**Kick-off memo: racing quadcopter for club fleets**

A national model-flying federation is tendering for a racing quadcopter flown by video goggles. Its clubs lend the craft to young pilots, who crash them daily. We make model aircraft and plan 1,000 a year.

What the tender and the clubs ask for:
- Racing class: 195 mm between diagonally opposite motors.
- Mass: 250 g without battery.
- Battery: the club's own, two to four lithium cells, 16.8 V at most, up to 180 g, with an XT60 plug and a 20 mm strap.
- Thrust on three cells: at least four times the all-up weight.
- Each motor mounting bears 10 N of lift.
- Camera: the standard 26 mm case, 28 mm across its M2 pivots. Pilots set its angle by hand between heats, from level to at least 35° up, and it must hold in flight.
- Video on 5.8 GHz through a 50 ohm SMA joint. The picture must hold while the craft banks.
- Spares from any shop must fit: boards on a 30.5 mm hole square, motors with the 16 x 19 mm M3 foot, propellers on an M5 seat.
- A volunteer replaces any broken piece with hand tools and a soldering iron.
- With propellers and antenna off, it fits a 230 x 230 x 100 mm carton.
- Use: outdoors in dry weather, 0 to 35 °C, strong sun, landings on grass and gravel.

The tender is decided largely on price, so works cost should stay under 150 euros. Our moulds may have one slide at most, and assembly is by hand at two benches.

# The design

**What the craft must lift and bear**

A 250 g craft with a 180 g pack weighs 4.2 N, so four times its weight is 17 N, or 4.2 N a motor on three cells. The structural case is higher: 10 N up at each motor, 97.5 mm from the centre. Crashes have no rated load, so I answer them with guards and cheap, separate pieces.

**Four arms on a small hub**

The arms form a true X, with neighbouring motors 138 mm apart. A frame cut in one piece would be simplest, but one broken arm would scrap it. It also needs a blank 170 mm square; four arms, each 107 x 34 mm, need about half that sheet. So four identical arms meet root to root on a hub plate. Two of them are turned over, which puts their standoff holes on the right side. The motor holes are slots, so they take the 16 x 19 foot either way up.

Material is a matter of price. Carbon-epoxy would be several times stiffer, but its sheet also costs several times as much. Phenolic laminate is cheap, light and non-conducting under the boards.

- Arm, 3.5 mm thick: 10 N x 70.3 mm = 703 N mm at the arm screws. The section there is 20.6 mm wide less two 2.2 mm holes, so the stress is 21 MPa against roughly 100 MPa.
- Stiffness: taking 7 GPa and the 16.5 mm beam, the arm's own bending lifts the motor about 2.8 mm at 10 N, and the hub's bending adds to that. At 3 mm thick the arm alone would give 4.5 mm.
- Hub, 2 mm thick: if it carries two motors' lift across the seam alone, 2 x 10 x 69 = 1,380 N mm on a 48 mm width gives 43 MPa. At 1.5 mm it would be 77 MPa.

The arms' flex is the price of the cheap sheet. The flight controller has to be tuned for it; if flight tests show that it can't be, the arms must become stiffer.

**Propeller and motor**

At a given speed, torque grows with the fifth power of diameter. A 127 mm propeller would ask 1.7 times the torque of a 114 mm one and leave 11 mm between tips. I take 114 mm with three blades, and the tips pass 24 mm apart.

The motor is a direct-drive outrunner on a bought 22 x 5 mm wound stator of 2,600 rpm a volt, which gives 3.67 mN m an ampere.

- Three cells: an estimated 5 N at 17 A needs 62 mN m, within the 70 mN m rating.
- Four cells: an estimated 8 N at 26 A needs 95 mN m. That is within the 140 mN m peak but above the lasting rating, so full throttle is for bursts.

Two 3 x 8 x 3 mm bearings sit in the base's tube. The bell is 7075 because its M5 stud takes the propeller's knocks. Clockwise rotors have left-hand studs and nuts, so drag tightens every nut.

The shaft carries no drive torque: that goes from the magnets through the ring and bell to the propeller. The shaft only locates the bell, pressed in 0.01 to 0.02 mm tight. That fit alone holds the rotor down, with an estimated 250 N at its loosest against 10 N of lift.

**Keeping gravel out of the rotors**

Each motor stands in a nylon cup whose wall rises on the outer side to the top of the flux ring, 1 mm from it at the nearest. The cup's foot reaches 19 mm down to the ground. One slide forms the foot's window, which keeps to our mould limit. Nylon creeps under a screw head, so the motor screws clamp through aluminium sleeves.

**Where the pack goes**

On top, the pack would have to sit over the camera pod, more than 50 mm above the arms. Under the hub it lies nearer the rotors' plane, on a foam pad cut clear of the screw heads. The strap passes through a 4 mm gap between arms and lower board. The cost is that most packs hang lower than the feet, so a loaded craft rests on its pack. Gravel could then pierce a cell and start a fire, so a hard skid plate must go under the pack, held by the strap. Drop tests have to set its thickness, and it adds mass.

**A pod from flat plates**

A moulded pod needs a large tool for 1,000 pieces a year. Five flat laminate plates, 1.5 mm thick, need none. Roof and rear plate sit dry in slots, trapped between the cheeks. Two bent aluminium brackets tie the cheeks to the floor.

For the tilt, a servo would add mass and cost for a setting changed between heats. Two rubber washers do it instead, squeezed from 1.2 to 1 mm between cheeks and camera. At about 4 MPa, the 16 mm² of rubber that the camera's bosses press by a sixth gives 11 N a side; with friction of 0.8 at 1.9 mm radius, the pair holds about 30 mN m. The 12 g camera, its weight about 5 mm ahead of the pivot, needs 6 mN m in a 10 g turn. Two spacers stop the lens ring at 0° and 40°.

**Power and signals**

The lower board drives the motors, 20 A a channel. Two switches of 1.9 milliohm conduct at a time, so four channels lose 4 x 2 x 0.0019 x 20² = 6 W in them. A soldered copper bar brings plus to all four channels. The upper board carries flight control and video.

Three 20 AWG leads run along the top of each arm, rise between standoff and spacer, and are soldered from above before the upper board goes on. A looped four-wire lead joins the boards at the front. The camera's lead drops through a grommet, with slack for tilting.

The antenna has two sets of curled brass lobes. They polarise the wave circularly, so banking does not lose the picture. It screws to the upper board's SMA jack and comes off for packing. In a crash it can therefore lever on that board, so the pod must brace its stem, which the model doesn't show yet.

**Making a thousand**

Plates are drilled and routed, so inner corners take the cutter's radius and tab roots get relief holes. Spacers, bases, bells, shafts and nuts are turned. Guards, propellers and the radome repeat enough, or are curved enough, to earn moulds. Boards are our own; bearings, magnets, stators, camera, coax lead and screws are bought.

**Assembly and repair**

Motors are built up on their own. The arms go on the hub, then guards and motors, with four screws up through each arm. The boards follow, then the standoffs and pod, the right cheek closing it. Antenna, propellers and nuts come last.

For service the whole pod lifts off at four screws from below. A propeller takes one 8 mm spanner. A motor also needs the pod and upper board off, to reach its solder pads. An arm needs its motor off as well, then three more screws at the root.

**Check against the brief**

- Diagonal 195 mm: met.
- Mass 250 g: missed; estimated at 281 g. Motors and propellers are nearly half of it, so trimming plates alone will not recover 31 g. Arms and hub must become thinner carbon-epoxy, insulated under the bare ends of the battery leads because carbon conducts, and the stators smaller. Whether that recovers the 31 g and the mass of the skid plate and antenna brace has to be worked out, as have strength, price and remaining thrust.
- Four times the weight on three cells: 20 N against 0.461 kg x 9.81 = 4.5 N gives 4.4. To be tested.
- 10 N a motor: met for strength, at 21 MPa in the arm and 43 MPa in the hub.
- Battery: 180 g met, as the hub's sum already takes 10 N from every motor. XT60 met, and so is the 20 mm strap, with 25 mm between the spacers. Two to four cells: the boards are planned for 6 to 16.8 V, but the switches' gate drive on two cells is to be tested. The plug's lasting 60 A is less than four channels at 20 A, so that too is for bursts.
- Tilt: met, 0° to 40°. Holding in flight is to be tested.
- Video on 5.8 GHz, also while banking: to be tested.
- Standard boards, motor foot, propeller seat, camera and SMA: met in size, with 30.5 mm hole squares, 16 x 19 mm slots, M5 studs and 28 mm across the camera's pivots. How a shop's board joins our header, signal lead and antenna jack has to be worked out.
- Repair with hand tools and iron: met for plates, boards, whole motors and the whole antenna, though arms and motors are slow to change. Single pieces inside a motor or the antenna are pressed or glued, so a damaged bearing means a new motor. The brief lists motors among the shop spares, and the antenna unscrews at its SMA joint. For single pieces the need is still missed, so the federation must be asked whether whole units will do.
- Carton: met, 173 x 173 x 85 mm.
- Dry outdoor use: missed, as gravel could pierce the pack until it has its skid plate. The rest is to be tested. The motors are open to dust, and the lower board needs flight's airflow; it must not run at lasting full throttle in still air. A craft caught in grass could do so right above its pack, so the board's software must stop a jammed motor, and when one channel is hot it must hold all four motors down to what a landing needs. The four channels' processors need a shared line for this. None of it is in the model yet.
- Cost: not costed. One arm design for four places, flat pod plates and hand-set tilt serve it; carbon-epoxy arms and hub will raise it.
- 1,000 a year by hand at two benches: not shown. The hours for one craft, with 56 magnets to glue, have to be worked out.

There is no fuse or switch. Pulling the plug isolates the craft.

Still to be done, as the model that follows has none of these changes:

1. Shield the pack, give the lower board its jam stop, heat limit and shared line, and prove both the shield and the board's heat limit by test. Release waits for this.
2. Bring the mass down, then work out strength, thrust and cost. Release waits for this too.
3. Brace the antenna on the pod.

design.py (build123d, millimetres) builds the pieces and their assembly, and ends with product, the parts list, where each made piece names the folder of its shop programs. Its other words: bodies: what moves as one, the first standing still; joins: how the copies of a body hold; joints: a tree, each at 0 in the pose drawn; holds_by: the pair that keeps a setting, or hand, or load; stops: copies that meet at the end of a range; cables: drawn only; order: each copy with the way it comes from, and how far; show: about six seconds of the product at work; yearly: how many are made in a year; spec: the ratings, loads, sizes and flows of such a product; drives: what moves each axis; tools: tool points with their payload; balances: it walks, flies, swims or balances; tolerances: datums, sizes and fits that matter, by piece. Part 1 of 2:

FILE: design.py
"""X forward, y left, z up, feet on z = 0."""

from math import acos, cos, degrees, radians, sin, sqrt, tan

from build123d import *


UP = (Align.CENTER, Align.CENTER, Align.MIN)
DOWN = (Align.CENTER, Align.CENTER, Align.MAX)
M2_CLEAR, M3_CLEAR = 2.2, 3.2
RELIEF_R, TAB_LEAD = 0.6, 0.6  # router relief at the root of a tab, and the radius that leads its end in
KNURL = 0.08  # how far the knurl of a press nut or sleeve bites into its hole, on the diameter

# ---- Frame
DIAGONAL = 195
REACH = DIAGONAL / 2
HEADINGS = {"front left": 45, "front right": -45, "rear right": -135, "rear left": 135}
CLOCKWISE = ("front left", "rear right")
ARM_TOP, ARM_T, ARM_W = 25, 3.5, 16.5
ARM_Z = ARM_TOP - ARM_T
WAIST = 24  # centre to the edge, at the seam between two arms
WAIST_R = (WAIST / sqrt(2) - ARM_W / 2) / (1 - 1 / sqrt(2))
SEAM = 0.2
ARM_ROOT = 6  # centre to the blunt point of an arm
HUB_T, HUB_REACH = 2, 31.5
HUB_Z = ARM_Z - HUB_T
ARM_SCREW = (24, 14.4)  # mirrored about both axes and both diagonals
PRESS_NUT_D, PRESS_NUT_FLANGE, PRESS_NUT_HEAD = 3.2, 4.4, 0.7  # the screw draws the flange home
CUSHION_L, CUSHION_W, CUSHION_T = 46, 36, 4  # the pack's pad; squeezed to half, it still stands above the screw heads
CUSHION_ROOM = 3.5  # middle of a screw head to the pad's edge
STANDOFF_AT, STANDOFF_D, STANDOFF_L = (22, 9.5), 4.6, 21
TAPPED, TAP_RUN_OUT = 7, 1.5  # thread depth in standoffs and cross spacers
TAP_SIZES = {2: (1.6, 0.4), 3: (2.5, 0.5)}  # core and pitch
EDGE = 0.2
CLIP_HOLE = 7.5  # room in the arm for the shaft's clip

# ---- Motor guard: x along the arm from the motor's axis, z = 0 its underside
GUARD_FLOOR, GUARD_WALL, GUARD_H, GUARD_DRAFT = 2.5, 1.4, 17, 0.5
GUARD_Z = ARM_Z - GUARD_FLOOR
GUARD_PLAN = [(16.7, 7.3), (9, 16.3), (-6.3, 16.3), (-15.2, 10.3)]
GUARD_CORNER, GUARD_PLAY = 6, 0.15
GUARD_RAMP = [(-1.6, GUARD_FLOOR + ARM_T), (0.8, GUARD_H)]  # the edge where the low rim rises to the high wall
GUARD_SINK_D, GUARD_SINK = 6.2, 1  # seats of the motor screws, which go 3 into the base and stop 0.7 under the winding
SLEEVE_D = 5  # the screws clamp through metal sleeves, so that the nylon's creep doesn't slacken them
FOOT_X, FOOT_T, FOOT_KNEE = -13.2, 4, 6.5
FOOT_W = (16.4, 16, 5)  # at the top, the knee and the sole
FOOT_WINDOW = [(4.4, -1.6), (4.4, -6), (0.7, -14.5)]

# ---- 2205 motor, 12 slots and 14 poles: z = 0 its mounting face
MOTOR_D = 27.8
MOTOR_CLOCK = 45  # the screw cross stands at this angle to the arm
MOTOR_HOLES = [(8, 0), (0, 9.5), (-8, 0), (0, -9.5)]  # standard 16 x 19 M3 motor foot
BASE_FLOOR, BASE_RELIEF, BASE_H, BASE_RIM_D = 3.1, 3.3, 4.3, 24.6
BASE_LEG, BASE_RELIEF_R = 5.4, 5
TUBE_D, TUBE_COLLAR_D, TUBE_BORE, TUBE_TOP = 10, 11, 7, 9.5  # bearing tube
BEARING_D, BEARING_W, SHAFT_D = 8, 3, 3  # MR83ZZ
BEARING_LAND, SHIELD_RIM, BALL_CIRCLE, BALL_D = 4.5, 6.8, 5.5, 1.6
STATOR_D, STATOR_H, STATOR_Z, TEETH = 22, 5, 5, 12
YOKE_D, TOOTH_W, SHOE_T, SLOT_W = 12.4, 1.5, 0.7, 1.5
COIL_R, COIL_W, COIL_END = (6.5, 10), (3.1, 4.7), 1.3  # inner and outer end of a coil
POLES, MAGNET_W, AIR_GAP, GLUE = 14, 4.5, 0.25, 0.03
COMB_H, COMB_SLOT = 1, MAGNET_W + 0.1  # teeth on the bell's lip space the magnets
RING_BORE, RING_Z, RING_TOP, RING_EDGE = 25.8, 4.6, 11, 0.15
PRESS, BEARING_FIT = 0.02, 0.01  # tight on the diameter: shaft in bell; bearings in base (N7), where shoulder and clip keep them
SHAFT_PLAY, RING_PLAY = 0.01, 0.02  # free on the diameter: shaft in bearings, so that the bell pulls out; bonded ring on bell
BELL_BORE = SHAFT_D - SHAFT_PLAY - PRESS  # an undersize reamer
SHIM_D, SHIM_T, END_FLOAT = 6, 0.5, 0.1  # the shaft is pressed home on the floor of its bore, which sets the end float
BELL_BOSS_D, BELL_Z = 9, TUBE_TOP + SHIM_T  # the boss that grips the shaft, and its face
BELL_DISH_D, BELL_DISH_Z = 23.4, 11.9  # room for the coils
MAGNET_TOP = STATOR_Z + STATOR_H
BELL_DOME = [(MOTOR_D / 2, 11.4), (11.5, 12.6), (5.5, 13.9)]
SEAT_Z, STUD_D, STUD_L, STUD_PITCH = 15, 5, 12, 0.8  # standard M5 propeller seat
STUD_ROOT_R, STUD_PLAIN, STUD_RELIEF, STUD_CORE = 0.4, 5, 1.5, 3.9  # root fillet, plain pilot, then the thread's relief
WINDOWS, WINDOW_R, SPOKE_W, WINDOW_CORNER = 5, (6.3, 11.5), 4.2, 1.1
SHAFT_END, SHAFT_TOP, SHAFT_LEAD = -2.2, 14.5, (0.3, 0.6)  # its ends and their chamfers; the press fit ends under the stud
CLIP_GROOVE, CLIP_SLOT, CLIP_D, CLIP_T = 2.3, 0.65, 6, 0.6  # DIN 6799 2.3
CLIP_Z = -SHIM_T - END_FLOAT - CLIP_T  # the groove's lower flank
BELL_TURN = {"front left": -52, "front right": -64, "rear right": -52, "rear left": -52}

# ---- Propeller, three blades of 114 pitch at three quarters of the radius: z = 0 its seat
PROP_D, BLADES = 114, 3  # the 4.5 inch size; the frame has room for 5 inch
PROP_HUB_D, PROP_HUB_H, PROP_BORE = 13, 7, 5.1
PROP_LEAD = 0.5  # chamfer over the stud's root
PROP_CORE_AT, PROP_CORE_D, PROP_CORE_DEEP = 4.5, 1.7, 5.2  # six core holes in the hub
BLADE_Z = 2.65
BLADE_LAND, BLADE_BEVEL, BLADE_TAIL = 0.7, 0.6, 0.3  # least thickness, so that the mould fills; then a short bevel down to the trailing edge
BLADE_BACK = [(0.05, 0.45), (0.33, 0.75), (0.67, 0.56)]  # share of the chord from the nose, and of the thickness over the chord line
BLADE_FACE = [(0.05, -0.22), (0.33, -0.25), (0.67, -0.25)]
BLADE = [  # radius, chord ahead of and behind the blade's axis, angle, thickness
    (4.5, 4.0, 4.0, 30, 3.4), (7.5, 3.4, 3.5, 30, 2.4), (11, 3.6, 3.7, 29, 2.0), (17, 4.1, 4.6, 27, 1.6), (25, 4.6, 5.4, 25.5, 1.4),
    (33, 4.8, 5.8, 24, 1.3), (41, 4.6, 5.6, 23, 1.2), (47, 4.1, 4.9, 21.5, 1.2), (51.5, 3.4, 4.0, 20, 1.1),
    (54.5, 2.5, 3.1, 19, 1.1), (56.2, 1.5, 2.1, 19, 1.1), (PROP_D / 2, 0.6, 1.2, 19, 1.1)]
BLADE_TURN = {"front left": 1, "front right": -2, "rear right": 62, "rear left": 57}
NUT_PROFILE = [(4.5, 0), (4.5, 1.7), (3.6, 2.2), (2.2, 8.7), (0, 10.2)]  # foot and top of the hexagon's corners, start of the ogive, start of the tip, tip
NUT_OGIVE, NUT_FLATS = 17.6, 8  # takes the standard spanner of an ISO 4032 M5 nut
NUT_THREAD, NUT_DRILL = 5.8, 7.1

# ---- Board stack, on the standard 30.5 mm square
BOARD_W, BOARD_T, BOARD_CORNER, STACK = 36, 1.6, 2.75, 30.5
SPACER_D, LOWER_SPACER, UPPER_SPACER = 5, 4, 6.3
ESC_Z = ARM_TOP + LOWER_SPACER
FC_Z = ESC_Z + BOARD_T + UPPER_SPACER
ESC_TAB = (23, 13)  # reach and width of the battery tab
PAD_PITCH, PAD_Y, PAD_HOLE = 4.2, 16.2, 1.2  # six motor pads along each side
BUS_X, BUS_Y, BUS_W, BUS_T = (-12.8, 12.4), 9.5, 1.6, 1.5  # middle line of the copper bar that feeds the high switches
SOLDER_H = 1.8  # the bead on a motor pad
WIRE_D, WIRE_BEND = 1.7, 5.1  # motor leads, 20 AWG
WIRE_RISE, WIRE_SWEEP = (45, 26), 60  # the stretch of the arm over which they rise, and the radius at its foot
WIRE_WAYS = [  # pads from the middle outward: place across the arm, x and y of the turn behind the upper spacer, heights over the board there and at the last turn
    (0, 16.9, 9.3, 3.7, 3.2), (2, 16.3, 11.1, 4.5, 2.6), (-2.3, 18.7, 11, 1.4, 2.9)]
HEADER_AT, HEADER_PITCH, HEADER_HOLE = (-15.8, 7.3), 2, 0.8  # two-pin power link between the boards
SH_FRONT = 15.2  # centre of a board to the middle of a socket under its edge
SH_DEEP, SH_H, SH_PLUG_OUT, SH_GRIP = 4.3, 2.9, 1.8, 0.02  # JST SH, 1 mm pitch
SIDE_SOCKETS_AT = {"receiver": (-7.5, -1), "lamps": (8.5, -1), "telemetry": (-3, 1)}  # x and side, under the flight controller
CAMERA_SOCKET_AT = (-6, 8.5)
USB_MOUTH, USB_SHEET, USB_DEEP, USB_OUT = (6.9, 1.85, 0.8), 0.3, 5.2, 0.8  # standard micro-B: width, height and bevel
XT60_SIZE, XT60_PITCH, XT60_PIN, XT60_CUP = (16, 15.8, 8), 7.2, 3.5, (4.3, 4.2)  # standard XT60 male plug; diameter and length of a solder cup
XT60_COLLAR = (2.6, 1.5)  # the housing is moulded round the collar
LEAD_CORE, LEAD_D = 2.5, 4.3  # 12 AWG
LEAD_LAP, LEAD_FLAT = 8, 0.15  # the tinned end lies flat on its pad under the battery tab
XT60_X, XT60_Z = -31.5, ESC_Z - LEAD_CORE / 2 + LEAD_FLAT
LEAD_FREE = -ESC_TAB[0] - XT60_X - 0.2  # housing to the tab
SMA_D, SMA_PITCH, SMA_L, SMA_FLANGE = 6.35, 0.706, 11.5, 1.6  # standard SMA, 1/4-36
SMA_NUT_X, SMA_NUT_L, SMA_NUT_FLATS = -25.5, 8, 8

# ---- Pod: cheek and window corners as x, z and radius
PLATE_T, POD_W, SLOT_PLAY = 1.5, 30, 0.2
FLOOR_Z = ARM_TOP + STANDOFF_L
FLOOR_TOP = FLOOR_Z + PLATE_T
FLOOR_X, FLOOR_W = (-25.5, 26), POD_W + 2 * PLATE_T
CHEEK = [(-23.8, FLOOR_TOP, 1.5), (28.3, FLOOR_TOP, 5), (37, 60.5, 14), (27.5, 81.4, 2), (19.8, 85.2, 4), (15, 83.2, 3), (11.4, 85, 3),
         (5.5, 82.1, 8), (2.6, 79.2, 5), (-4.8, 75.6, 4), (-8.4, 77.3, 4), (-14.8, 74.2, 8), (-18.2, 70, 0.7), (-23.4, 81.5, 0.6),
         (-26.5, 80.8, 0.6), (-24.1, 66.3, 10), (-28.2, 52, 3)]
CHEEK_WINDOW = [(-14.2, 66, 0.7), (20, 69.9, 0.8), (15.4, 79.2, 1.5), (-14.2, 68, 0.7)]
# Two U brackets lie under the floor screws, and the screws of the cross spacers clamp the cheeks to their legs
BRACKET_T, BRACKET_W, BRACKET_BEND, BRACKET_EYE, BRACKET_HOLE = 1, 7, 1, 5, 2.4
BRACKET_KNEE, BRACKET_FLANGE = BRACKET_T + BRACKET_BEND, 3  # end of the bend, and the least leg beyond it
CROSS_L = POD_W - 2 * BRACKET_T
ROOF_AT, ROOF_SLOPE, ROOF_ENDS = (-1.2, 76.7), 21, (-17.5, 19.5)
ROOF_TAB, ROOF_TAB_PITCH = 6, 22
ROOF_VENT = [(14, 0), (-6, 10.5), (-6, 6), (5.5, 0)]  # half of the chevron
REAR_X, REAR_TOP, REAR_TAB, REAR_TAB_Z = -16.6, 69.3, 4.5, 64.5
REAR_WINDOW, REAR_FOOT = (18, 10), 10
GROMMET_HOLE, GROMMET_BORE, GROMMET_D, GROMMET_LIP = 6, 4, 9, 1.5
FLOOR_VENT = (11, 12, 14)  # middle, length and width

# ---- Camera: x along the lens from the pivot
PIVOT, TILT, TILT_RANGE = (16, 64), 15, (0, 40)
CAMERA_W, CAMERA_PIVOTS, CAMERA_WALL = 26, 28, 1  # standard 26 mm camera, 28 across its M2 pivots
CAMERA_X = (-7, -5, 3, 9, 12)  # back, joint, shoulder, root and mouth of the lens barrel
CAMERA_SCREW_AT, CAMERA_SCREW, CAMERA_POST_D, CAMERA_POST_L = 10.5, (1.4, 0.3, 7), 3.4, 6  # four M1.4 screws clamp back and board to posts in the case
BARREL_D, LENS_THREAD, LENS_D, LENS_X = 14.5, 12, 14, (3, 17.5, 22)  # M12 x 0.5 lens
LOCK_RING_D, LOCK_FLUTES = 16, 16
WASHER_D, WASHER_T = 5.5, 1.2  # stuck on the cheek and drawn free; the camera squeezes it to 1, and the pivot screw sets it tighter


def beside_lens(tilt, along, side):
    """Where a spacer lies that stops the lock ring at this tilt."""
    a, off = radians(tilt), side * (LOCK_RING_D + STANDOFF_D) / 2
    return PIVOT[0] + along * cos(a) - off * sin(a), PIVOT[1] + along * sin(a) + off * cos(a)


CROSS_SPACERS = {"front": beside_lens(TILT_RANGE[0], 12.6, -1), "rear": (-20.5, 63.8)}
TOP_SPACER = beside_lens(TILT_RANGE[1], 14.6, 1)
POD_SCREWS = [*CROSS_SPACERS.values(), TOP_SPACER]
BRACKET_X = {"front": STANDOFF_AT[0], "rear": -STANDOFF_AT[0]}

# ---- Antenna: the radome's z is measured from the floor, on the stem's axis
STEM_BENDS = [(17, 68), (45, 22)]  # radius and angle
STEM_D, BOOT_D = 3.3, 5
SHIELD_D, DIELECTRIC_D, CORE_D = 2.2, 1.7, 0.5  # RG405
STRIP = 1  # the dielectric stands so far out of the shield, and the core out of the dielectric
STEM_X = SMA_NUT_X - SMA_NUT_L - STEM_BENDS[0][0] * sin(radians(STEM_BENDS[0][1])) - STEM_BENDS[1][0] * (1 - sin(radians(STEM_BENDS[0][1])))
RADOME_D, RADOME_WALL, RADOME_SPLIT, RADOME_TOP = 34.2, 1.2, 92, 104.6
COLLAR_D, COLLAR_Z, DISH_Z, DISH_R = 5.6, 79, 87.8, 3.8
COLLAR_ROOT_D, COLLAR_BLEND = 7.2, 2
CROWN_D, CROWN_R, DIMPLE_D, DIMPLE = 28, 5, 17, 0.9
LIP_H, LIP_T = 1.5, 0.9
LOBE_Z, LOBE_T, LOBE_R, LOBE_W, LOBE_ARC, LOBES = (94, 98), 0.4, 11.5, 1.4, 70, 3


# ---------------------------------------------------------------- helpers

def turned(point, angle):
    a = radians(angle)
    return point[0] * cos(a) - point[1] * sin(a), point[0] * sin(a) + point[1] * cos(a)


def both_sides(half):
    return [*half, *((x, -y) for x, y in reversed(half) if y)]


def four(point):
    return [(sx * point[0], sy * point[1]) for sx, sy in ((1, 1), (1, -1), (-1, -1), (-1, 1))]


def rounded_polygon(corners):
    """A face through corners (x, y, radius)."""
    with BuildSketch(mode=Mode.PRIVATE) as shape:
        Polygon(*[c[:2] for c in corners], align=None)
        for x, y, r in corners:
            if r:
                fillet(shape.vertices().sort_by_distance((x, y, 0))[0], r)
    face = shape.sketch.face()
    return face if face.normal_at().Z > 0 else -face


def tab_slot(tab):
    """Length and width of the round-ended slot that takes a tab."""
    return tab + 1.2, PLATE_T + SLOT_PLAY


ARM_SCREWS = four(ARM_SCREW) + four(ARM_SCREW[::-1])
STACK_HOLES = four((STACK / 2, STACK / 2))
STANDOFFS = four(STANDOFF_AT)
CAMERA_SCREWS = four((CAMERA_SCREW_AT, CAMERA_SCREW_AT))
MOTOR_PADS = {name: [(x * (k + 0.5) * PAD_PITCH, y * PAD_Y) for k in range(3)] for name, (x, y) in zip(HEADINGS, four((1, 1)))}
HEADER_HOLES = [(HEADER_AT[0] + side * HEADER_PITCH / 2, HEADER_AT[1]) for side in (1, -1)]  # plus, minus


# ---------------------------------------------------------------- carbon plates

def waisted_cross(reach):
    """Two crossed beams, blended where they meet."""
    with BuildSketch(mode=Mode.PRIVATE) as cross:
        Rectangle(2 * reach, ARM_W)
        Rectangle(ARM_W, 2 * reach)
        arc = (WAIST + WAIST_R) / sqrt(2)
        Rectangle(2 * arc, 2 * arc)
        with Locations(*four((arc, arc))):
            Circle(WAIST_R, mode=Mode.SUBTRACT)
    return cross.sketch


def guard_plan(inset=0.0, open_end=False):
    """The guard's faceted outline; with open_end its last facets run on toward the hub."""
    (x0, y0), (x1, y1) = GUARD_PLAN[-2:]
    half = [*GUARD_PLAN[:-1], (2 * x1 - x0, 2 * y1 - y0) if open_end else (x1, y1)]
    face = rounded_polygon([(x, y, GUARD_CORNER if x >= x0 else 0) for x, y in both_sides(half)])
    return Face(face.outer_wire().offset_2d(-inset, kind=Kind.INTERSECTION)) if inset else face


def make_arm():
    """Along x from the craft's centre. The right front and left rear arms are turned over."""
    gap = SEAM / sqrt(2)
    with BuildPart() as arm:
        with BuildSketch() as plan:
            add(waisted_cross(REACH))
            Polygon((ARM_ROOT, gap - ARM_ROOT), (REACH, gap - REACH), (REACH, REACH - gap), (ARM_ROOT, ARM_ROOT - gap), align=None, mode=Mode.INTERSECT)
            with Locations((REACH, 0)):
                add(guard_plan(GUARD_WALL + GUARD_PLAY, open_end=True))
            fillet(plan.vertices().filter_by_position(Axis.X, REACH + GUARD_PLAN[-1][0] - 2, REACH + GUARD_PLAN[-1][0] + 2), 2)
            with Locations((REACH, 0)):
                Circle(CLIP_HOLE / 2, mode=Mode.SUBTRACT)
                with PolarLocations((MOTOR_HOLES[0][0] + MOTOR_HOLES[1][1]) / 2, 4, MOTOR_CLOCK):
                    SlotCenterToCenter(MOTOR_HOLES[1][1] - MOTOR_HOLES[0][0], M3_CLEAR, mode=Mode.SUBTRACT)
            with Locations(turned(STACK_HOLES[0], -45), turned(STANDOFF_AT, -45)):
                Circle(M3_CLEAR / 2, mode=Mode.SUBTRACT)
            with Locations(turned(ARM_SCREW, -45), turned(ARM_SCREW[::-1], -45)):
                Circle(M2_CLEAR / 2, mode=Mode.SUBTRACT)
        extrude(amount=ARM_T)
    return arm.part


def make_hub_plate():
    with BuildPart() as plate:
        with BuildSketch() as plan:
            add(waisted_cross(REACH), rotation=45)
            Rectangle(2 * HUB_REACH, 2 * HUB_REACH, rotation=45, mode=Mode.INTERSECT)
            fillet(plan.vertices().filter_by(lambda v: Vector(v).length > HUB_REACH), 1)
            with Locations(*STACK_HOLES, *STANDOFFS):
                Circle(M3_CLEAR / 2, mode=Mode.SUBTRACT)
            with Locations(*ARM_SCREWS):
                Circle(PRESS_NUT_D / 2, mode=Mode.SUBTRACT)
        extrude(amount=HUB_T)
    return plate.part


def make_pod_floor():
    with BuildPart() as floor:
        with BuildSketch():
            with Locations((sum(FLOOR_X) / 2, 0)):
                RectangleRounded(FLOOR_X[1] - FLOOR_X[0], FLOOR_W, 2)
            with Locations(*STANDOFFS):
                Circle(M3_CLEAR / 2, mode=Mode.SUBTRACT)
            with Locations((REAR_X, 0)):
                SlotOverall(*tab_slot(REAR_FOOT), rotation=90, mode=Mode.SUBTRACT)
            with Locations(CAMERA_SOCKET_AT):
                Circle(GROMMET_HOLE / 2, mode=Mode.SUBTRACT)
            with Locations((FLOOR_VENT[0], 0)):
                RectangleRounded(*FLOOR_VENT[1:], 3, mode=Mode.SUBTRACT)
        extrude(amount=PLATE_T)
    return floor.part


def make_pod_cheek():
    """Lies flat: its y is the craft's z."""
    with BuildPart() as cheek:
        with BuildSketch():
            add(rounded_polygon(CHEEK))
            add(rounded_polygon(CHEEK_WINDOW), mode=Mode.SUBTRACT)
            with Locations(Location(ROOF_AT, ROOF_SLOPE)):
                with GridLocations(ROOF_TAB_PITCH, 0, 2, 1):
                    SlotOverall(*tab_slot(ROOF_TAB), mode=Mode.SUBTRACT)
            with Locations((REAR_X, REAR_TAB_Z)):
                SlotOverall(*tab_slot(REAR_TAB), rotation=90, mode=Mode.SUBTRACT)
            with Locations(PIVOT, *POD_SCREWS):
                Circle(M2_CLEAR / 2, mode=Mode.SUBTRACT)
        extrude(amount=PLATE_T)
    return cheek.part


def make_pod_roof():
    with BuildPart() as roof:
        with BuildSketch():
            with Locations((sum(ROOF_ENDS) / 2, 0)):
                RectangleRounded(ROOF_ENDS[1] - ROOF_ENDS[0], POD_W, 0.5)
            with GridLocations(ROOF_TAB_PITCH, 0, 2, 1):
                RectangleRounded(ROOF_TAB, POD_W + 2 * PLATE_T, TAB_LEAD)
                with GridLocations(ROOF_TAB + 2 * RELIEF_R, POD_W, 2, 2):
                    Circle(RELIEF_R, mode=Mode.SUBTRACT)
            add(rounded_polygon([(x, y, 0.8) for x, y in both_sides(ROOF_VENT)]), mode=Mode.SUBTRACT)
        extrude(amount=PLATE_T)
    return roof.part


def make_pod_rear_plate():
    """Lies flat, its shoulders on y = 0. Its foot stands in the floor and its tabs in the cheeks, which braces the pod sideways."""
    high, tab_y = REAR_TOP - FLOOR_TOP, REAR_TAB_Z - FLOOR_TOP
    with BuildPart() as plate:
        with BuildSketch():
            with Locations((0, high / 2)):
                RectangleRounded(POD_W, high, 0.4)
            with Locations((0, tab_y)):
                RectangleRounded(POD_W + 2 * PLATE_T, REAR_TAB, TAB_LEAD)
                with GridLocations(POD_W, REAR_TAB + 2 * RELIEF_R, 2, 2):
                    Circle(RELIEF_R, mode=Mode.SUBTRACT)
            RectangleRounded(REAR_FOOT, 2 * PLATE_T, TAB_LEAD)
            with GridLocations(REAR_FOOT + 2 * RELIEF_R, 0, 2, 1):
                Circle(RELIEF_R, mode=Mode.SUBTRACT)
            with Locations((0, high / 2)):
                RectangleRounded(*REAR_WINDOW, 3, mode=Mode.SUBTRACT)
        extrude(amount=PLATE_T)
    return plate.part


# ---------------------------------------------------------------- pod brackets

def bracket_leg(end):
    """From the bend to the eye: x along the craft from the floor screws, y up from the floor."""
    eye = Vector(CROSS_SPACERS[end]) - Vector(BRACKET_X[end], FLOOR_TOP)
    heel, toe = (Vector(side * BRACKET_W / 2, BRACKET_KNEE) for side in (-1, 1))
    shoulder = heel + Vector(0, BRACKET_FLANGE)
    touch = lambda foot, side: eye + (foot - eye).normalized().rotate(Axis.Z, side * degrees(acos(BRACKET_EYE / 2 / (foot - eye).length))) * BRACKET_EYE / 2
    with BuildSketch(mode=Mode.PRIVATE) as leg:
        Polygon(heel, toe, touch(toe, 1), touch(shoulder, -1), shoulder, align=None)
        with Locations(eye):
            Circle(BRACKET_EYE / 2)
            Circle(BRACKET_HOLE / 2, mode=Mode.SUBTRACT)
    return leg.sketch


def pod_bracket(end):
    with BuildPart() as bracket:
        with BuildSketch(Plane.YZ):
            RectangleRounded(POD_W, POD_W, BRACKET_KNEE, align=UP[1:])
            with Locations((0, BRACKET_T)):
                RectangleRounded(CROSS_L, POD_W, BRACKET_BEND, align=UP[1:], mode=Mode.SUBTRACT)
            Rectangle(POD_W, BRACKET_KNEE, align=UP[1:], mode=Mode.INTERSECT)
        extrude(amount=BRACKET_W / 2, both=True)
        with BuildSketch(Plane.XZ.offset(CROSS_L / 2), Plane.XZ.offset(-POD_W / 2)):
            add(bracket_leg(end))
        extrude(amount=BRACKET_T)
        with GridLocations(0, 2 * STANDOFF_AT[1], 1, 2):
            Hole(M3_CLEAR / 2)
    return bracket.part


def make_front_bracket():
    return pod_bracket("front")


def make_rear_bracket():
    return pod_bracket("rear")


# ---------------------------------------------------------------- turned spacers

def tapped_post(length, thread):
    with BuildPart() as post:
        Cylinder(STANDOFF_D / 2, length, align=UP)
        chamfer(post.edges().filter_by(GeomType.CIRCLE), EDGE)
        Cylinder(thread / 2, TAPPED, align=UP, mode=Mode.SUBTRACT)
        with Locations((0, 0, length)):
            Cylinder(thread / 2, TAPPED, align=DOWN, mode=Mode.SUBTRACT)
        drill = TAP_SIZES[thread][0]
        Cylinder(drill / 2, TAPPED + TAP_RUN_OUT, align=UP, mode=Mode.SUBTRACT)
        with Locations((0, 0, length)):
            Cylinder(drill / 2, TAPPED + TAP_RUN_OUT, align=DOWN, mode=Mode.SUBTRACT)
    return post.part


def make_bay_standoff():
    return tapped_post(STANDOFF_L, 3)


def make_cross_spacer():
    return tapped_post(CROSS_L, 2)


def make_top_spacer():
    return tapped_post(POD_W, 2)


def board_spacer(length):
    with BuildPart() as spacer:
        Cylinder(SPACER_D / 2, length, align=UP)
        chamfer(spacer.edges().filter_by(GeomType.CIRCLE), EDGE)
        Hole(M3_CLEAR / 2)
    return spacer.part


def make_lower_spacer():
    return board_spacer(LOWER_SPACER)


def make_upper_spacer():
    return board_spacer(UPPER_SPACER)


# ---------------------------------------------------------------- guard

def foot_window(length):
    """The side core that forms the window in the foot; it draws out toward the hub."""
    corners = [(y, z, 0.6) for y, z in FOOT_WINDOW] + [(-y, z, 0.6) for y, z in reversed(FOOT_WINDOW)]
    return extrude(Plane.YZ.offset(FOOT_X + FOOT_T / 2) * rounded_polygon(corners), length, dir=(-1, 0, 0), taper=-1, mode=Mode.PRIVATE)


def make_motor_guard():
    (ramp_x0, rim), (ramp_x1, _) = GUARD_RAMP
    with BuildPart() as guard:
        extrude(guard_plan(), GUARD_H, dir=(0, 0, 1), taper=GUARD_DRAFT)
        extrude(Pos(0, 0, GUARD_FLOOR) * guard_plan(GUARD_WALL, open_end=True), GUARD_H, dir=(0, 0, 1), taper=-GUARD_DRAFT, mode=Mode.SUBTRACT)
        lean = (ramp_x1 - ramp_x0) / (GUARD_H - rim)
        with BuildSketch(Plane.XZ):
            add(rounded_polygon([(-30, rim, 0), (ramp_x0, rim, 2), (ramp_x1 + lean, GUARD_H + 1, 0), (-30, GUARD_H + 1, 0)]))
        extrude(amount=30, both=True, mode=Mode.SUBTRACT)
        for depth, width in zip((0, FOOT_KNEE, GUARD_Z), FOOT_W):
            with BuildSketch(Plane.XY.offset(-depth)):
                with Locations((FOOT_X, 0)):
                    Rectangle(FOOT_T - 2 * depth * tan(radians(1)), width)
        loft(ruled=True)
        add(foot_window(FOOT_T + 1), mode=Mode.SUBTRACT)
        Hole(CLIP_HOLE / 2)
        with Locations(*[turned(p, MOTOR_CLOCK) for p in MOTOR_HOLES]):
            Cylinder((SLEEVE_D - KNURL) / 2, GUARD_FLOOR, align=UP, mode=Mode.SUBTRACT)
            Cylinder(GUARD_SINK_D / 2, GUARD_SINK, align=UP, mode=Mode.SUBTRACT)
    return guard.part


def make_guard_sleeve():
    return washer(M3_CLEAR, SLEEVE_D, GUARD_FLOOR - GUARD_SINK)


# ---------------------------------------------------------------- motor

def make_motor_base():
    with BuildPart() as base:
        Cylinder(MOTOR_D / 2, BASE_H, align=UP)
        with Locations((0, 0, BASE_FLOOR)):
            Cylinder(BASE_RIM_D / 2, BASE_H, align=UP, mode=Mode.SUBTRACT)
        Cylinder(TUBE_COLLAR_D / 2, STATOR_Z, align=UP)
        Cylinder(TUBE_D / 2, TUBE_TOP, align=UP)
        with BuildSketch():
            with GridLocations(MOTOR_D + BASE_LEG, MOTOR_D + BASE_LEG, 2, 2):
                RectangleRounded(MOTOR_D, MOTOR_D, BASE_RELIEF_R)
        extrude(amount=BASE_RELIEF, mode=Mode.SUBTRACT)
        Hole(TUBE_BORE / 2)
        with Locations((0, 0, 0), (0, 0, TUBE_TOP - BEARING_W)):
            Cylinder((BEARING_D - BEARING_FIT) / 2, BEARING_W, align=UP, mode=Mode.SUBTRACT)
        chamfer(base.edges().filter_by(GeomType.CIRCLE).filter_by(lambda e: e.radius <= TUBE_D / 2 + 0.01 and e.is_closed and min(e.arc_center.Z, TUBE_TOP - e.arc_center.Z) < 0.01), 0.3)
        with Locations(*MOTOR_HOLES):
            Hole(1.5)
    return base.part


def make_stator_core():
    with BuildPart() as core:
        with BuildSketch(Plane.XY.offset(STATOR_Z)):
            Circle(STATOR_D / 2)
            Circle(STATOR_D / 2 - SHOE_T, mode=Mode.SUBTRACT)
            with PolarLocations(STATOR_D / 2, TEETH, 180 / TEETH):
                Rectangle(4 * SHOE_T, SLOT_W, mode=Mode.SUBTRACT)
            with PolarLocations((YOKE_D + STATOR_D - SHOE_T) / 4 - 0.2, TEETH):
                Rectangle((STATOR_D - YOKE_D) / 2, TOOTH_W)
            Circle(YOKE_D / 2)
            Circle(TUBE_D / 2 + GLUE, mode=Mode.SUBTRACT)
        extrude(amount=STATOR_H)
    return core.part


def make_stator_winding():
    """Twelve coils, linked under the core."""
    with BuildPart() as coil:
        for r, width in zip(COIL_R, COIL_W):
            with BuildSketch(Plane.YZ.offset(r)):
                with Locations((0, STATOR_Z + STATOR_H / 2)):
                    RectangleRounded(width, STATOR_H + 2 * COIL_END, 1.2)
        loft()
        with Locations((0, 0, STATOR_Z)):
            Box(STATOR_D, TOOTH_W, STATOR_H, align=UP, mode=Mode.SUBTRACT)
    with BuildPart() as winding:
        with PolarLocations(0, TEETH):
            add(coil.part)
        with BuildSketch(Plane.XY.offset(STATOR_Z - 0.9)):
            Circle(COIL_R[0] + 0.9)
            Circle(COIL_R[0] + 0.3, mode=Mode.SUBTRACT)
        extrude(amount=0.6)
    return winding.part


def make_bearing_inner_ring():
    """With its row of balls, which hold it in the outer ring; they are drawn as one band"""
    with BuildPart() as ring:
        Cylinder(BEARING_LAND / 2, BEARING_W, align=UP)
        with Locations((0, 0, BEARING_W / 2)):
            Cylinder((BALL_CIRCLE + BALL_D) / 2, BALL_D)
        Hole(SHAFT_D / 2)
    return ring.part


def make_bearing_outer_ring():
    """With its two shields."""
    with BuildPart() as ring:
        Cylinder(BEARING_D / 2, BEARING_W, align=UP)
        Hole(BEARING_LAND / 2 + 0.05)
        with Locations((0, 0, 0), (0, 0, BEARING_W - 0.3)):
            Cylinder(SHIELD_RIM / 2, 0.3, align=UP, mode=Mode.SUBTRACT)
        with Locations((0, 0, BEARING_W / 2)):
            Cylinder((BALL_CIRCLE + BALL_D) / 2 + 0.03, BALL_D + 0.06, mode=Mode.SUBTRACT)
    return ring.part


def make_bell():
    """The spoked cap with its propeller stud; the stud's thread is left-handed on the clockwise motors."""
    spigot, relief = (RING_BORE - RING_PLAY) / 2, SEAT_Z + STUD_PLAIN
    lip, bore, stud, top = MAGNET_TOP - COMB_H, BELL_BORE / 2, STUD_D / 2, SEAT_Z + STUD_L
    with BuildPart() as bell:
        with BuildSketch(Plane.XZ) as section:
            with BuildLine():
                Polyline(BELL_DOME[0], (MOTOR_D / 2, RING_TOP), (spigot, RING_TOP), (spigot, lip + 0.3), (spigot - 0.2, lip), (BELL_DISH_D / 2, lip),
                         (BELL_DISH_D / 2, BELL_DISH_Z), (BELL_BOSS_D / 2, BELL_DISH_Z), (BELL_BOSS_D / 2, BELL_Z),
                         (bore + 0.3, BELL_Z), (bore, BELL_Z + 0.3), (bore, SHAFT_TOP), (0, SHAFT_TOP),
                         (0, top), (stud - 0.6, top), (stud, top - 0.6), (stud, relief + STUD_RELIEF), (STUD_CORE / 2, relief + STUD_RELIEF),
                         (STUD_CORE / 2, relief), (stud, relief), (stud, SEAT_Z), (BELL_DOME[2][0], SEAT_Z), BELL_DOME[2])
                ThreePointArc(*BELL_DOME)
            make_face()
            fillet(section.vertices().sort_by_distance((stud, SEAT_Z, 0))[0], STUD_ROOT_R)
        revolve(axis=Axis.Z)
        extrude(bell_windows(), SEAT_Z, mode=Mode.SUBTRACT)
        with BuildSketch(Plane.XY.offset(lip)), PolarLocations(spigot, POLES):
            Rectangle(COMB_SLOT, COMB_SLOT)
        extrude(amount=COMB_H, mode=Mode.SUBTRACT)
    return bell.part


def bell_windows():
    with BuildSketch(mode=Mode.PRIVATE) as windows:
        Circle(WINDOW_R[1])
        Circle(WINDOW_R[0], mode=Mode.SUBTRACT)
        with PolarLocations(MOTOR_D / 4, WINDOWS, 180 / WINDOWS):
            Rectangle(MOTOR_D / 2, SPOKE_W, mode=Mode.SUBTRACT)
        fillet(windows.vertices(), WINDOW_CORNER)
    return windows.sketch


def make_flux_ring():
    with BuildPart() as ring:
        with Locations((0, 0, RING_Z)):
            Cylinder(MOTOR_D / 2, RING_TOP - RING_Z, align=UP)
        Hole(RING_BORE / 2)
        chamfer(ring.edges().filter_by(GeomType.CIRCLE), RING_EDGE)
    return ring.part


def make_magnet():
    with BuildPart() as magnet:
        with BuildSketch(Plane.XY.offset(STATOR_Z)):
            Circle(RING_BORE / 2 - GLUE)
            Circle(STATOR_D / 2 + AIR_GAP, mode=Mode.SUBTRACT)
            Rectangle(RING_BORE, MAGNET_W, align=(Align.MIN, Align.CENTER), mode=Mode.INTERSECT)
        extrude(amount=STATOR_H)
    return magnet.part


def make_motor_shaft():
    with BuildPart() as shaft:
        with Locations((0, 0, SHAFT_END)):
            Cylinder((SHAFT_D - SHAFT_PLAY) / 2, SHAFT_TOP - SHAFT_END, align=UP)
        for end, lead in zip((0, -1), SHAFT_LEAD):
            chamfer(shaft.edges().filter_by(GeomType.CIRCLE).sort_by(Axis.Z)[end], lead)
        with BuildSketch(Plane.XY.offset(CLIP_Z)):
            Circle(SHAFT_D)
            Circle(CLIP_GROOVE / 2, mode=Mode.SUBTRACT)
        extrude(amount=CLIP_SLOT, mode=Mode.SUBTRACT)
    return shaft.part


def washer(bore, outside, thick):
    with BuildPart() as ring:
        Cylinder(outside / 2, thick, align=UP)
        Hole(bore / 2)
    return ring.part


def make_shim():
    return washer(SHAFT_D + 0.05, SHIM_D, SHIM_T)


def make_e_clip():
    with BuildPart() as clip:
        with BuildSketch():
            Circle(CLIP_D / 2)
            Circle(CLIP_GROOVE / 2, mode=Mode.SUBTRACT)
            with Locations((CLIP_D / 2, 0)):
                Rectangle(CLIP_D, 0.85 * CLIP_GROOVE, mode=Mode.SUBTRACT)
        extrude(amount=CLIP_T)
    return clip.part


# ---------------------------------------------------------------- propeller

def chord_point(row, along):
    """y and z on a blade's chord line, at a distance ahead of its axis."""
    return along * cos(radians(row[3])), BLADE_Z + along * sin(radians(row[3]))


def blade_section(row):
    """An aerofoil with a round nose, a nearly flat face and a thin trailing edge."""
    r, ahead, behind, _, thick = row
    at = lambda share, lift: Vector(r, *chord_point(row, ahead - share * (ahead + behind))) + Vector(0, 0, lift)
    bevel, sides = 1 - BLADE_BEVEL / max(ahead + behind, 5), []
    for side, offsets in ((1, BLADE_BACK), (-1, BLADE_FACE)):
        points = [at(0, 0), *(at(share, lift * thick) for share, lift in offsets), at(bevel, side * BLADE_LAND / 2)]
        steps = [0, *(sqrt(share) for share, _ in offsets), sqrt(bevel)]
        tangents = [Vector(0, 0, offsets[0][1] * thick / steps[1]), (points[-1] - points[-2]) / (steps[-1] - steps[-2])]
        sides.append(Edge.make_spline(points, tangents=tangents, parameters=steps, scale=False))
    tail = Wire.make_polygon([sides[0] @ 1, at(1, BLADE_TAIL / 2), at(1, -BLADE_TAIL / 2), sides[1] @ 1], close=False)
    return Face(Wire([*sides, *tail.edges()]))


def make_propeller_ccw():
    with BuildPart() as blade:
        loft([blade_section(row) for row in BLADE])
    with BuildPart() as propeller:
        with BuildSketch(Plane.XZ):
            rim = PROP_HUB_D / 2
            add(rounded_polygon([(0, 0, 0), (rim, 0, 0), (rim, 3, 0), (rim - 0.1, PROP_HUB_H, 0.4), (0, PROP_HUB_H, 0)]))
        revolve(axis=Axis.Z)
        with PolarLocations(0, BLADES):
            add(blade.part)
        Hole(PROP_BORE / 2)
        Cone(PROP_BORE / 2 + PROP_LEAD, PROP_BORE / 2, PROP_LEAD, align=UP, mode=Mode.SUBTRACT)
        with PolarLocations(PROP_CORE_AT, 2 * BLADES, 90 / BLADES):
            Cone(PROP_CORE_D / 2, PROP_CORE_D / 2 - 0.1, PROP_CORE_DEEP, align=UP, mode=Mode.SUBTRACT)
    return propeller.part


def make_propeller_cw():
    return mirror(make_propeller_ccw(), Plane.XZ)


def make_propeller_nut():
    base, corner, shoulder, nose, tip = NUT_PROFILE
    with BuildPart() as nut:
        with BuildSketch(Plane.XZ):
            with BuildLine():
                Polyline(tip, (0, NUT_DRILL + 1.25), (2.1, NUT_DRILL), (2.1, NUT_THREAD), (STUD_D / 2, NUT_THREAD), (STUD_D / 2, 0), base, corner, shoulder)
                RadiusArc(shoulder, nose, -NUT_OGIVE)
                TangentArc(tip, nose, tangent=(1, 0))
            make_face()
        revolve(axis=Axis.Z)
        with BuildSketch():
            RegularPolygon(NUT_FLATS / 2, 6, major_radius=False)
        extrude(amount=tip[1], mode=Mode.INTERSECT)
    return nut.part


# ---------------------------------------------------------------- boards and their connectors

def board_plan(tab=None):
    with BuildSketch(mode=Mode.PRIVATE) as plan:
        RectangleRounded(BOARD_W, BOARD_W, BOARD_CORNER)
        if tab:
            with Locations((-tab[0] / 2, 0)):
                Rectangle(*tab)
            fillet(plan.vertices().filter_by(lambda v: abs(v.Y) < tab[1]), 0.6)
    return plan.sketch


def make_speed_controller():
    with BuildPart() as board:
        extrude(board_plan(ESC_TAB), BOARD_T)
        for places, d in ((STACK_HOLES, M3_CLEAR), (sum(MOTOR_PADS.values(), []), PAD_HOLE), (HEADER_HOLES, HEADER_HOLE)):
            with Locations(*places):
                Hole(d / 2)
    return board.part


def make_bus_bar():
    """A U that is soldered on the speed controller's plus pad and along both rows of switches."""
    (back, tip), half = BUS_X, BUS_W / 2
    leg = [(back + half, BUS_Y - half, 0.3), (tip, BUS_Y - half, 0.3), (tip, BUS_Y + half, 0.3), (back - half, BUS_Y + half, 1)]
    with BuildPart() as bar:
        extrude(rounded_polygon([*leg, *((x, -y, r) for x, y, r in reversed(leg))]), BUS_T)
    return bar.part


def make_flight_controller():
    with BuildPart() as board:
        extrude(board_plan(), BOARD_T)
        for places, d in ((STACK_HOLES, M3_CLEAR), (HEADER_HOLES, HEADER_HOLE)):
            with Locations(*places):
                Hole(d / 2)
    return board.part


def make_stack_header():
    """2 mm pin header; z = 0 is the board's face."""
    with BuildPart() as header:
        Box(2 * HEADER_PITCH, HEADER_PITCH, 2, align=UP)
        with Locations((0, 0, -2.6)), GridLocations(HEADER_PITCH, 0, 2, 1):
            Box(0.5, 0.5, 8.4, align=UP)
    return header.part


def make_stack_socket():
    high = UPPER_SPACER - 2
    with BuildPart() as socket:
        Box(2 * HEADER_PITCH, HEADER_PITCH, high, align=UP)
        with GridLocations(HEADER_PITCH, 0, 2, 1):
            Box(0.25, 0.5, 2.6, align=DOWN)
        with Locations((0, 0, high)), GridLocations(HEADER_PITCH, 0, 2, 1):
            Box(0.75, 0.75, 4, align=DOWN, mode=Mode.SUBTRACT)
    return socket.part


def sh_socket(pins):
    """JST SH socket, its mouth toward +x, on z = 0."""
    with BuildPart() as socket:
        Box(SH_DEEP, pins + 2, SH_H, align=UP)
        with Locations((1, 0, SH_H / 2)):
            Box(SH_DEEP, pins + 1, SH_H - 1, mode=Mode.SUBTRACT)
    return socket.part


def sh_plug(pins):
    """Drawn in its socket's coordinates."""
    with BuildPart() as plug:
        with Locations((0.5, 0, SH_H / 2)):
            Box(SH_DEEP - 1, pins + 1 + 2 * SH_GRIP, SH_H - 1)
        with Locations(((SH_DEEP + SH_PLUG_OUT) / 2, 0, SH_H / 2)):
            Box(SH_PLUG_OUT, pins + 2, SH_H - 0.4)
    return plug.part


def make_signal_socket():
    return sh_socket(4)


def make_signal_plug():
    return sh_plug(4)


def make_camera_socket():
    return sh_socket(3)


def make_side_socket():
    return sh_socket(3)


def make_usb_socket():
    """Flared shell and tongue; the origin is on the board's top, under the mouth, which looks toward -y."""
    (width, high, bevel), middle = USB_MOUTH, USB_MOUTH[1] / 2 + USB_SHEET
    x, low, top = width / 2, USB_SHEET, USB_SHEET + high
    mouth = rounded_polygon([(x, top, 0.3), (-x, top, 0.3), (-x, low + bevel, 0.3), (bevel - x, low, 0.3), (x - bevel, low, 0.3), (x, low + bevel, 0.3)])
    with BuildPart() as socket:
        for grown, deep in ((USB_SHEET, USB_DEEP), (2 * USB_SHEET, USB_SHEET)):
            extrude(Plane.XZ * Face(mouth.outer_wire().offset_2d(grown)), deep, dir=(0, 1, 0))
        extrude(Plane.XZ * mouth, USB_DEEP - 1.5, dir=(0, 1, 0), mode=Mode.SUBTRACT)
        with Locations((0, USB_DEEP / 2 + 0.3, middle + 0.3)):
            Box(5, USB_DEEP - 2, 0.6)
    return socket.part


def make_camera_plug():
    return sh_plug(3)


def make_battery_plug():
    """XT60 housing, its mouth toward -x; the bevelled side is minus."""
    length, width, high = XT60_SIZE
    y, z = width / 2, high / 2
    section = rounded_polygon([(y, z, 0.5), (2.6 - y, z, 0.8), (-y, z - 2.6, 0.8), (-y, 2.6 - z, 0.8), (2.6 - y, -z, 0.8), (y, -z, 0.5)])
    with BuildPart() as plug:
        extrude(Plane.YZ * section, length, dir=(-1, 0, 0))
        extrude(Plane.YZ.offset(-length) * Face(section.outer_wire().offset_2d(-0.7)), length / 2, dir=(1, 0, 0), mode=Mode.SUBTRACT)
        with BuildSketch(Plane.YZ), GridLocations(XT60_PITCH, 0, 2, 1):
            Circle(XT60_CUP[0] / 2)
        extrude(amount=-length, mode=Mode.SUBTRACT)
        with Locations(*[(-length / 4, side * XT60_PITCH / 2, 0) for side in (1, -1)]):
            Cylinder(*XT60_COLLAR, rotation=(0, 90, 0), mode=Mode.SUBTRACT)
    return plug.part


def make_battery_contact():
    """Split pin and solder cup; the cup is drawn with the solder in it."""
    length, (cup_d, cup_l) = XT60_SIZE[0], XT60_CUP
    with BuildPart() as contact:
        with BuildSketch(Plane.YZ.offset(cup_l)):
            Circle(cup_d / 2)
        extrude(amount=-cup_l - length / 2)
        with BuildSketch(Plane.YZ):
            Circle(XT60_PIN / 2)
        extrude(amount=1 - length)
        fillet(contact.edges().sort_by(Axis.X)[0], 1)
        with Locations((-length / 4, 0, 0)):
            Cylinder(*XT60_COLLAR, rotation=(0, 90, 0))
        with Locations((-length, 0, 0)):
            Box(12, XT60_PIN, 0.5, mode=Mode.SUBTRACT)
        with BuildSketch(Plane.YZ):
            Circle(LEAD_CORE / 2 + GLUE)
        extrude(amount=cup_l, mode=Mode.SUBTRACT)
    return contact.part


def make_battery_lead():
    """The strands, from the bottom of the cup to the pad. They bend before the pad peels."""
    with BuildPart() as lead:
        with BuildSketch(Plane.YZ):
            Circle(LEAD_CORE / 2)
        extrude(amount=LEAD_FREE + LEAD_LAP)
        with Locations((LEAD_FREE, 0, LEAD_CORE / 2 - LEAD_FLAT)):
            Box(LEAD_LAP, LEAD_CORE, LEAD_CORE, align=(Align.MIN, Align.CENTER, Align.MIN), mode=Mode.SUBTRACT)
    return lead.part


def make_lead_insulation():
    with BuildPart() as insulation:
        with BuildSketch(Plane.YZ.offset(XT60_CUP[1])):
            Circle(LEAD_D / 2)
            Circle(LEAD_CORE / 2, mode=Mode.SUBTRACT)
        extrude(amount=LEAD_FREE - XT60_CUP[1])
    return insulation.part


def cushion_corners():
    """A stepped cross that reaches out between the heads of the stack and standoff screws."""
    (x, y), stack = (c - CUSHION_ROOM for c in STANDOFF_AT), STACK / 2 - CUSHION_ROOM
    steps = [(CUSHION_L / 2, y, 1.5), (x, y, 2.5), (x, stack, 1.5), (stack, stack, 2.5), (stack, CUSHION_W / 2, 1.5)]
    left = [*steps, *((-u, v, r) for u, v, r in reversed(steps))]
    return [*left, *((-u, -v, r) for u, v, r in left)]


def make_battery_pad():
    with BuildPart() as pad:
        extrude(rounded_polygon(cushion_corners()), CUSHION_T)
    return pad.part


def make_antenna_jack():
    """Edge-mounted SMA jack; the origin is on the board's edge, level with its underside."""
    with BuildPart() as jack:
        with Locations((-SMA_FLANGE / 2, 0, 0)):
            Box(SMA_FLANGE, SMA_D + 0.4, SMA_D + 0.4)
        with BuildSketch(Plane.YZ):
            Circle(SMA_D / 2)
        extrude(amount=-SMA_L)
        with Locations(*[(1.9, y, z) for y in (2.8, -2.8) for z in (-0.4, BOARD_T + 0.4)]):
            Box(3.8, 1, 0.8)
        with Locations((1.6, 0, -0.3)):
            Box(3.2, 0.8, 0.6)
    return jack.part


def make_grommet():
    with BuildPart() as grommet:
        with Locations((0, 0, -GROMMET_LIP), (0, 0, PLATE_T)):
            Cylinder(GROMMET_D / 2, GROMMET_LIP, align=UP)
        fillet(grommet.edges().filter_by(GeomType.CIRCLE), 0.6)
        Cylinder(GROMMET_HOLE / 2, PLATE_T, align=UP)
        Hole(GROMMET_BORE / 2)
    return grommet.part


# ---------------------------------------------------------------- camera

def camera_shell(inset):
    _, joint, shoulder, root, _ = CAMERA_X
    with BuildPart(mode=Mode.PRIVATE) as shell:
        for x, width in ((joint, CAMERA_W), (shoulder - inset / 2, CAMERA_W), (root - inset, BARREL_D + 1.5)):
            with BuildSketch(Plane.YZ.offset(x)):
                RectangleRounded(width - 2 * inset, width - 2 * inset, 2.5 - inset)
        loft(ruled=True)
    return shell.part


def make_camera_case():
    with BuildPart() as case:
        add(camera_shell(0))
        add(camera_shell(CAMERA_WALL), mode=Mode.SUBTRACT)
        with BuildSketch(Plane.YZ.offset(CAMERA_X[3])):
            Circle(BARREL_D / 2)
        extrude(amount=CAMERA_X[4] - CAMERA_X[3])
        Cylinder(LENS_THREAD / 2, 2 * CAMERA_W, rotation=(0, 90, 0), mode=Mode.SUBTRACT)
        for side in (1, -1):
            with BuildSketch(Plane.XZ.offset(side * CAMERA_PIVOTS / 2)):
                Circle(WASHER_D / 2 - 0.25)
                Circle(1, mode=Mode.SUBTRACT)
            extrude(amount=-side * 5)
        Cylinder(1, CAMERA_PIVOTS, rotation=(90, 0, 0), mode=Mode.SUBTRACT)
        with BuildSketch(Plane.YZ.offset(CAMERA_X[1] + 1)), Locations(*CAMERA_SCREWS):
            Circle(CAMERA_POST_D / 2)
            Circle(CAMERA_SCREW[0] / 2, mode=Mode.SUBTRACT)
        extrude(amount=CAMERA_POST_L)
    return case.part

def make_camera_back():
    with BuildPart() as back:
        with BuildSketch(Plane.YZ.offset(CAMERA_X[0])):
            RectangleRounded(CAMERA_W, CAMERA_W, 2.5)
        extrude(amount=CAMERA_X[1] - CAMERA_X[0])
        offset(amount=-CAMERA_WALL, openings=back.faces().sort_by(Axis.X)[-1])
        with Locations((CAMERA_X[0], 0, 5)):
            Box(4, 6, 3.4, mode=Mode.SUBTRACT)  # the lead's way out
        for d, mode in ((CAMERA_POST_D, Mode.ADD), (CAMERA_SCREW[0] + 0.2, Mode.SUBTRACT)):
            with BuildSketch(Plane.YZ.offset(CAMERA_X[0])), Locations(*CAMERA_SCREWS):
                Circle(d / 2)
            extrude(amount=CAMERA_X[1] - CAMERA_X[0], mode=mode)
    return back.part


def make_camera_board():
    """Sensor board with the CCD in front and the lead's socket behind."""
    with BuildPart() as board:
        with BuildSketch(Plane.YZ.offset(CAMERA_X[1])):
            RectangleRounded(CAMERA_W - 2 * CAMERA_WALL, CAMERA_W - 2 * CAMERA_WALL, 2.5 - CAMERA_WALL)
            with Locations(*CAMERA_SCREWS):
                Circle(CAMERA_SCREW[0] / 2 + 0.1, mode=Mode.SUBTRACT)
        extrude(amount=1)
        with Locations((CAMERA_X[1] + 2.25, 0, 0)):
            Box(2.5, 11.4, 11.4)
        with Locations((CAMERA_X[1] - 1.5, 0, 5)):
            Box(3, 5, SH_H)
    return board.part


def make_camera_lens():
    tail, neck, front = LENS_X
    with BuildPart() as lens:
        with BuildSketch():
            Polygon((tail, 3.5), (tail, LENS_THREAD / 2), (neck, LENS_THREAD / 2), (neck, LENS_D / 2), (front - 0.4, LENS_D / 2), (front, LENS_D / 2 - 0.4),
                    (front, 5.8), (front - 2, 5.8), (front - 2, 4.8), (neck, 4.8), align=None)
        revolve(axis=Axis.X)
    return lens.part


def make_camera_glass():
    front = LENS_X[2]
    with BuildPart() as glass:
        with BuildSketch():
            with BuildLine():
                Polyline((front + 0.4, 0), (front - 2, 0), (front - 2, 5.8), (front - 0.6, 5.8))
                TangentArc((front + 0.4, 0), (front - 0.6, 5.8), tangent=(0, 1))
            make_face()
        revolve(axis=Axis.X)
    return glass.part


def make_camera_lock_ring():
    with BuildPart() as ring:
        with BuildSketch(Plane.YZ.offset(CAMERA_X[4])):
            Circle(LOCK_RING_D / 2)
            Circle(LENS_THREAD / 2, mode=Mode.SUBTRACT)
            with PolarLocations(LOCK_RING_D / 2 + 0.3, LOCK_FLUTES, 180 / LOCK_FLUTES):
                Circle(0.9, mode=Mode.SUBTRACT)
        extrude(amount=LENS_X[1] - CAMERA_X[4] - 0.5)
    return ring.part


def make_friction_washer():
    return washer(M2_CLEAR, WASHER_D, WASHER_T)


# ---------------------------------------------------------------- antenna

def make_antenna_nut():
    with BuildPart() as nut:
        with BuildSketch(Plane.YZ.offset(SMA_NUT_X)):
            RegularPolygon(SMA_NUT_FLATS / 2, 6, major_radius=False)
        extrude(amount=-SMA_NUT_L)
        with BuildSketch(Plane.YZ.offset(SMA_NUT_X)):
            Circle(SMA_NUT_FLATS / 2 + 0.4)
        extrude(amount=-SMA_NUT_L, mode=Mode.INTERSECT)
        with BuildSketch(Plane.YZ.offset(SMA_NUT_X)):
            Circle(SMA_D / 2)
        extrude(amount=-BOARD_W / 2 - SMA_L - SMA_NUT_X, mode=Mode.SUBTRACT)
    return nut.part


def make_antenna_stem():
    """Sleeved semi-rigid coax, bent up by hand; its shield stands bare inside the radome, and ends short of the upper lobes."""
    (tight, first), (easy, second) = STEM_BENDS
    boot = Edge.make_circle(tight, Plane.XZ, 270 - first, 270).moved(Pos(SMA_NUT_X - SMA_NUT_L, 0, FC_Z + tight))
    knee = boot @ 0
    rise = Edge.make_circle(easy, Plane.XZ, 180, 180 + second).moved(Pos(STEM_X + easy, 0, knee.Z + easy * sin(radians(second))))
    with BuildPart() as stem:
        for bend, d in ((boot, BOOT_D), (rise, STEM_D)):
            with BuildSketch(Plane(bend @ 0, z_dir=bend % 0)):
                Circle(d / 2)
            sweep(path=bend)
        with Locations(rise @ 0):
            Cylinder(STEM_D / 2, LOBE_Z[0] - (rise @ 0).Z, align=UP)
        with Locations((STEM_X, 0, LOBE_Z[0])):
            Cylinder(SHIELD_D / 2, LOBE_Z[1] - STRIP - LOBE_Z[0], align=UP)
    return stem.part


def make_antenna_dielectric():
    """The stripped length of PTFE: it seats the upper lobes and keeps them off the shield."""
    with BuildPart() as dielectric:
        Cylinder(DIELECTRIC_D / 2, STRIP, align=DOWN)
    return dielectric.part


def make_antenna_core():
    """The bare end of the inner conductor, which feeds the upper lobes."""
    with BuildPart() as core:
        Cylinder(CORE_D / 2, STRIP, align=UP)
    return core.part


def make_radome_base():
    """Dish with the collar that is glued on the stem, and a lip that centres the cap."""
    r, w, bore = RADOME_D / 2, RADOME_WALL, STEM_D / 2 + 0.05
    lip, top = r - w - 0.05, RADOME_SPLIT + LIP_H
    with BuildPart() as base:
        with BuildSketch(Plane.XZ):
            add(rounded_polygon([(bore, COLLAR_Z, 0), (COLLAR_D / 2, COLLAR_Z, 0.3), (COLLAR_ROOT_D / 2, DISH_Z, COLLAR_BLEND), (r - 0.1, DISH_Z, DISH_R), (r, RADOME_SPLIT, 0),
                                 (lip, RADOME_SPLIT, 0), (lip - 0.1, top, 0), (lip - LIP_T, top, 0), (lip - LIP_T - 0.15, DISH_Z + w, DISH_R - w - 0.6), (bore + 0.15, DISH_Z + w, 0)]))
        revolve(axis=Axis.Z)
    return base.part


def radome_cap_section(inset):
    """Half the cap's section, filled to the axis, at a depth under its skin."""
    r, top, dimple = RADOME_D / 2 - inset, RADOME_TOP - inset, DIMPLE_D / 2 + inset / 3
    return rounded_polygon([(0, RADOME_SPLIT, 0), (r, RADOME_SPLIT, 0), (r - 0.15, RADOME_SPLIT + 4 - inset / 6, 18 - inset), (CROWN_D / 2 - 0.7 * inset, top, CROWN_R - inset),
                            (dimple + 0.4, top, 0.6), (dimple - 0.8, top - DIMPLE, 0.6), (0, top - DIMPLE, 0)])


def make_radome_cap():
    with BuildPart() as cap:
        with BuildSketch(Plane.XZ):
            add(radome_cap_section(0))
            add(radome_cap_section(RADOME_WALL), mode=Mode.SUBTRACT)
        revolve(axis=Axis.Z)
    return cap.part


def lobes(hole, hand):
    """A pinwheel of three hooked arms; the two of them curl opposite ways, which polarises the wave."""
    with BuildPart() as star:
        with BuildSketch():
            Circle(2.6)
            with PolarLocations(0, LOBES):
                Rectangle(LOBE_R, LOBE_W, align=(Align.MIN, Align.CENTER))
            with BuildLine(mode=Mode.PRIVATE):
                hook = CenterArc((0, 0), LOBE_R, 0, hand * LOBE_ARC)
            with PolarLocations(0, LOBES):
                SlotArc(hook, LOBE_W)
            Circle(hole / 2, mode=Mode.SUBTRACT)
        extrude(amount=LOBE_T)
    return star.part


def make_lower_lobes():
    return lobes(SHIELD_D + 0.1, -1)


def make_upper_lobes():
    return lobes(CORE_D + 0.1, 1)


# ---------------------------------------------------------------- screws and nuts

def screw(d, length, head, high, key, domed):
    with BuildPart() as bolt:
        Cylinder(d / 2, length, align=DOWN)
        chamfer(bolt.edges().sort_by(Axis.Z)[0], 0.12 * d)
        with BuildSketch(Plane.XZ):
            with BuildLine():
                rim, crown = ((head / 2, 0.25), (0.7 * key, high)) if domed else ((head / 2, high - 0.2), (head / 2 - 0.2, high))
                Polyline(crown, (0, high), (0, 0), (head / 2, 0), rim)
                RadiusArc(rim, crown, -0.55 * head if domed else -0.2)
            make_face()
        revolve(axis=Axis.Z)
        with BuildSketch(Plane.XY.offset(high)):
            RegularPolygon(key / 2, 6, major_radius=False)
        extrude(amount=-0.6 * high, mode=Mode.SUBTRACT)
    return bolt.part


def make_m3_screw():
    return screw(3, 8, 5.7, 1.65, 2, True)


def make_standoff_screw():
    return screw(3, 10, 5.7, 1.65, 2, True)


def make_stack_screw():
    return screw(3, 22, 5.7, 1.65, 2, True)


def make_arm_screw():
    return screw(2, 6, 3.8, 2, 1.5, False)


def make_pod_screw():
    return screw(2, 6, 3.5, 1.1, 1.3, True)


def make_camera_screw():
    return screw(CAMERA_SCREW[0], CAMERA_SCREW[2], 2.5, 0.8, 0.9, True)


def make_stack_nut():
    with BuildPart() as nut:
        with BuildSketch():
            RegularPolygon(5.5 / 2, 6, major_radius=False)
            Circle(3 / 2, mode=Mode.SUBTRACT)
        extrude(amount=2.4)
    return nut.part
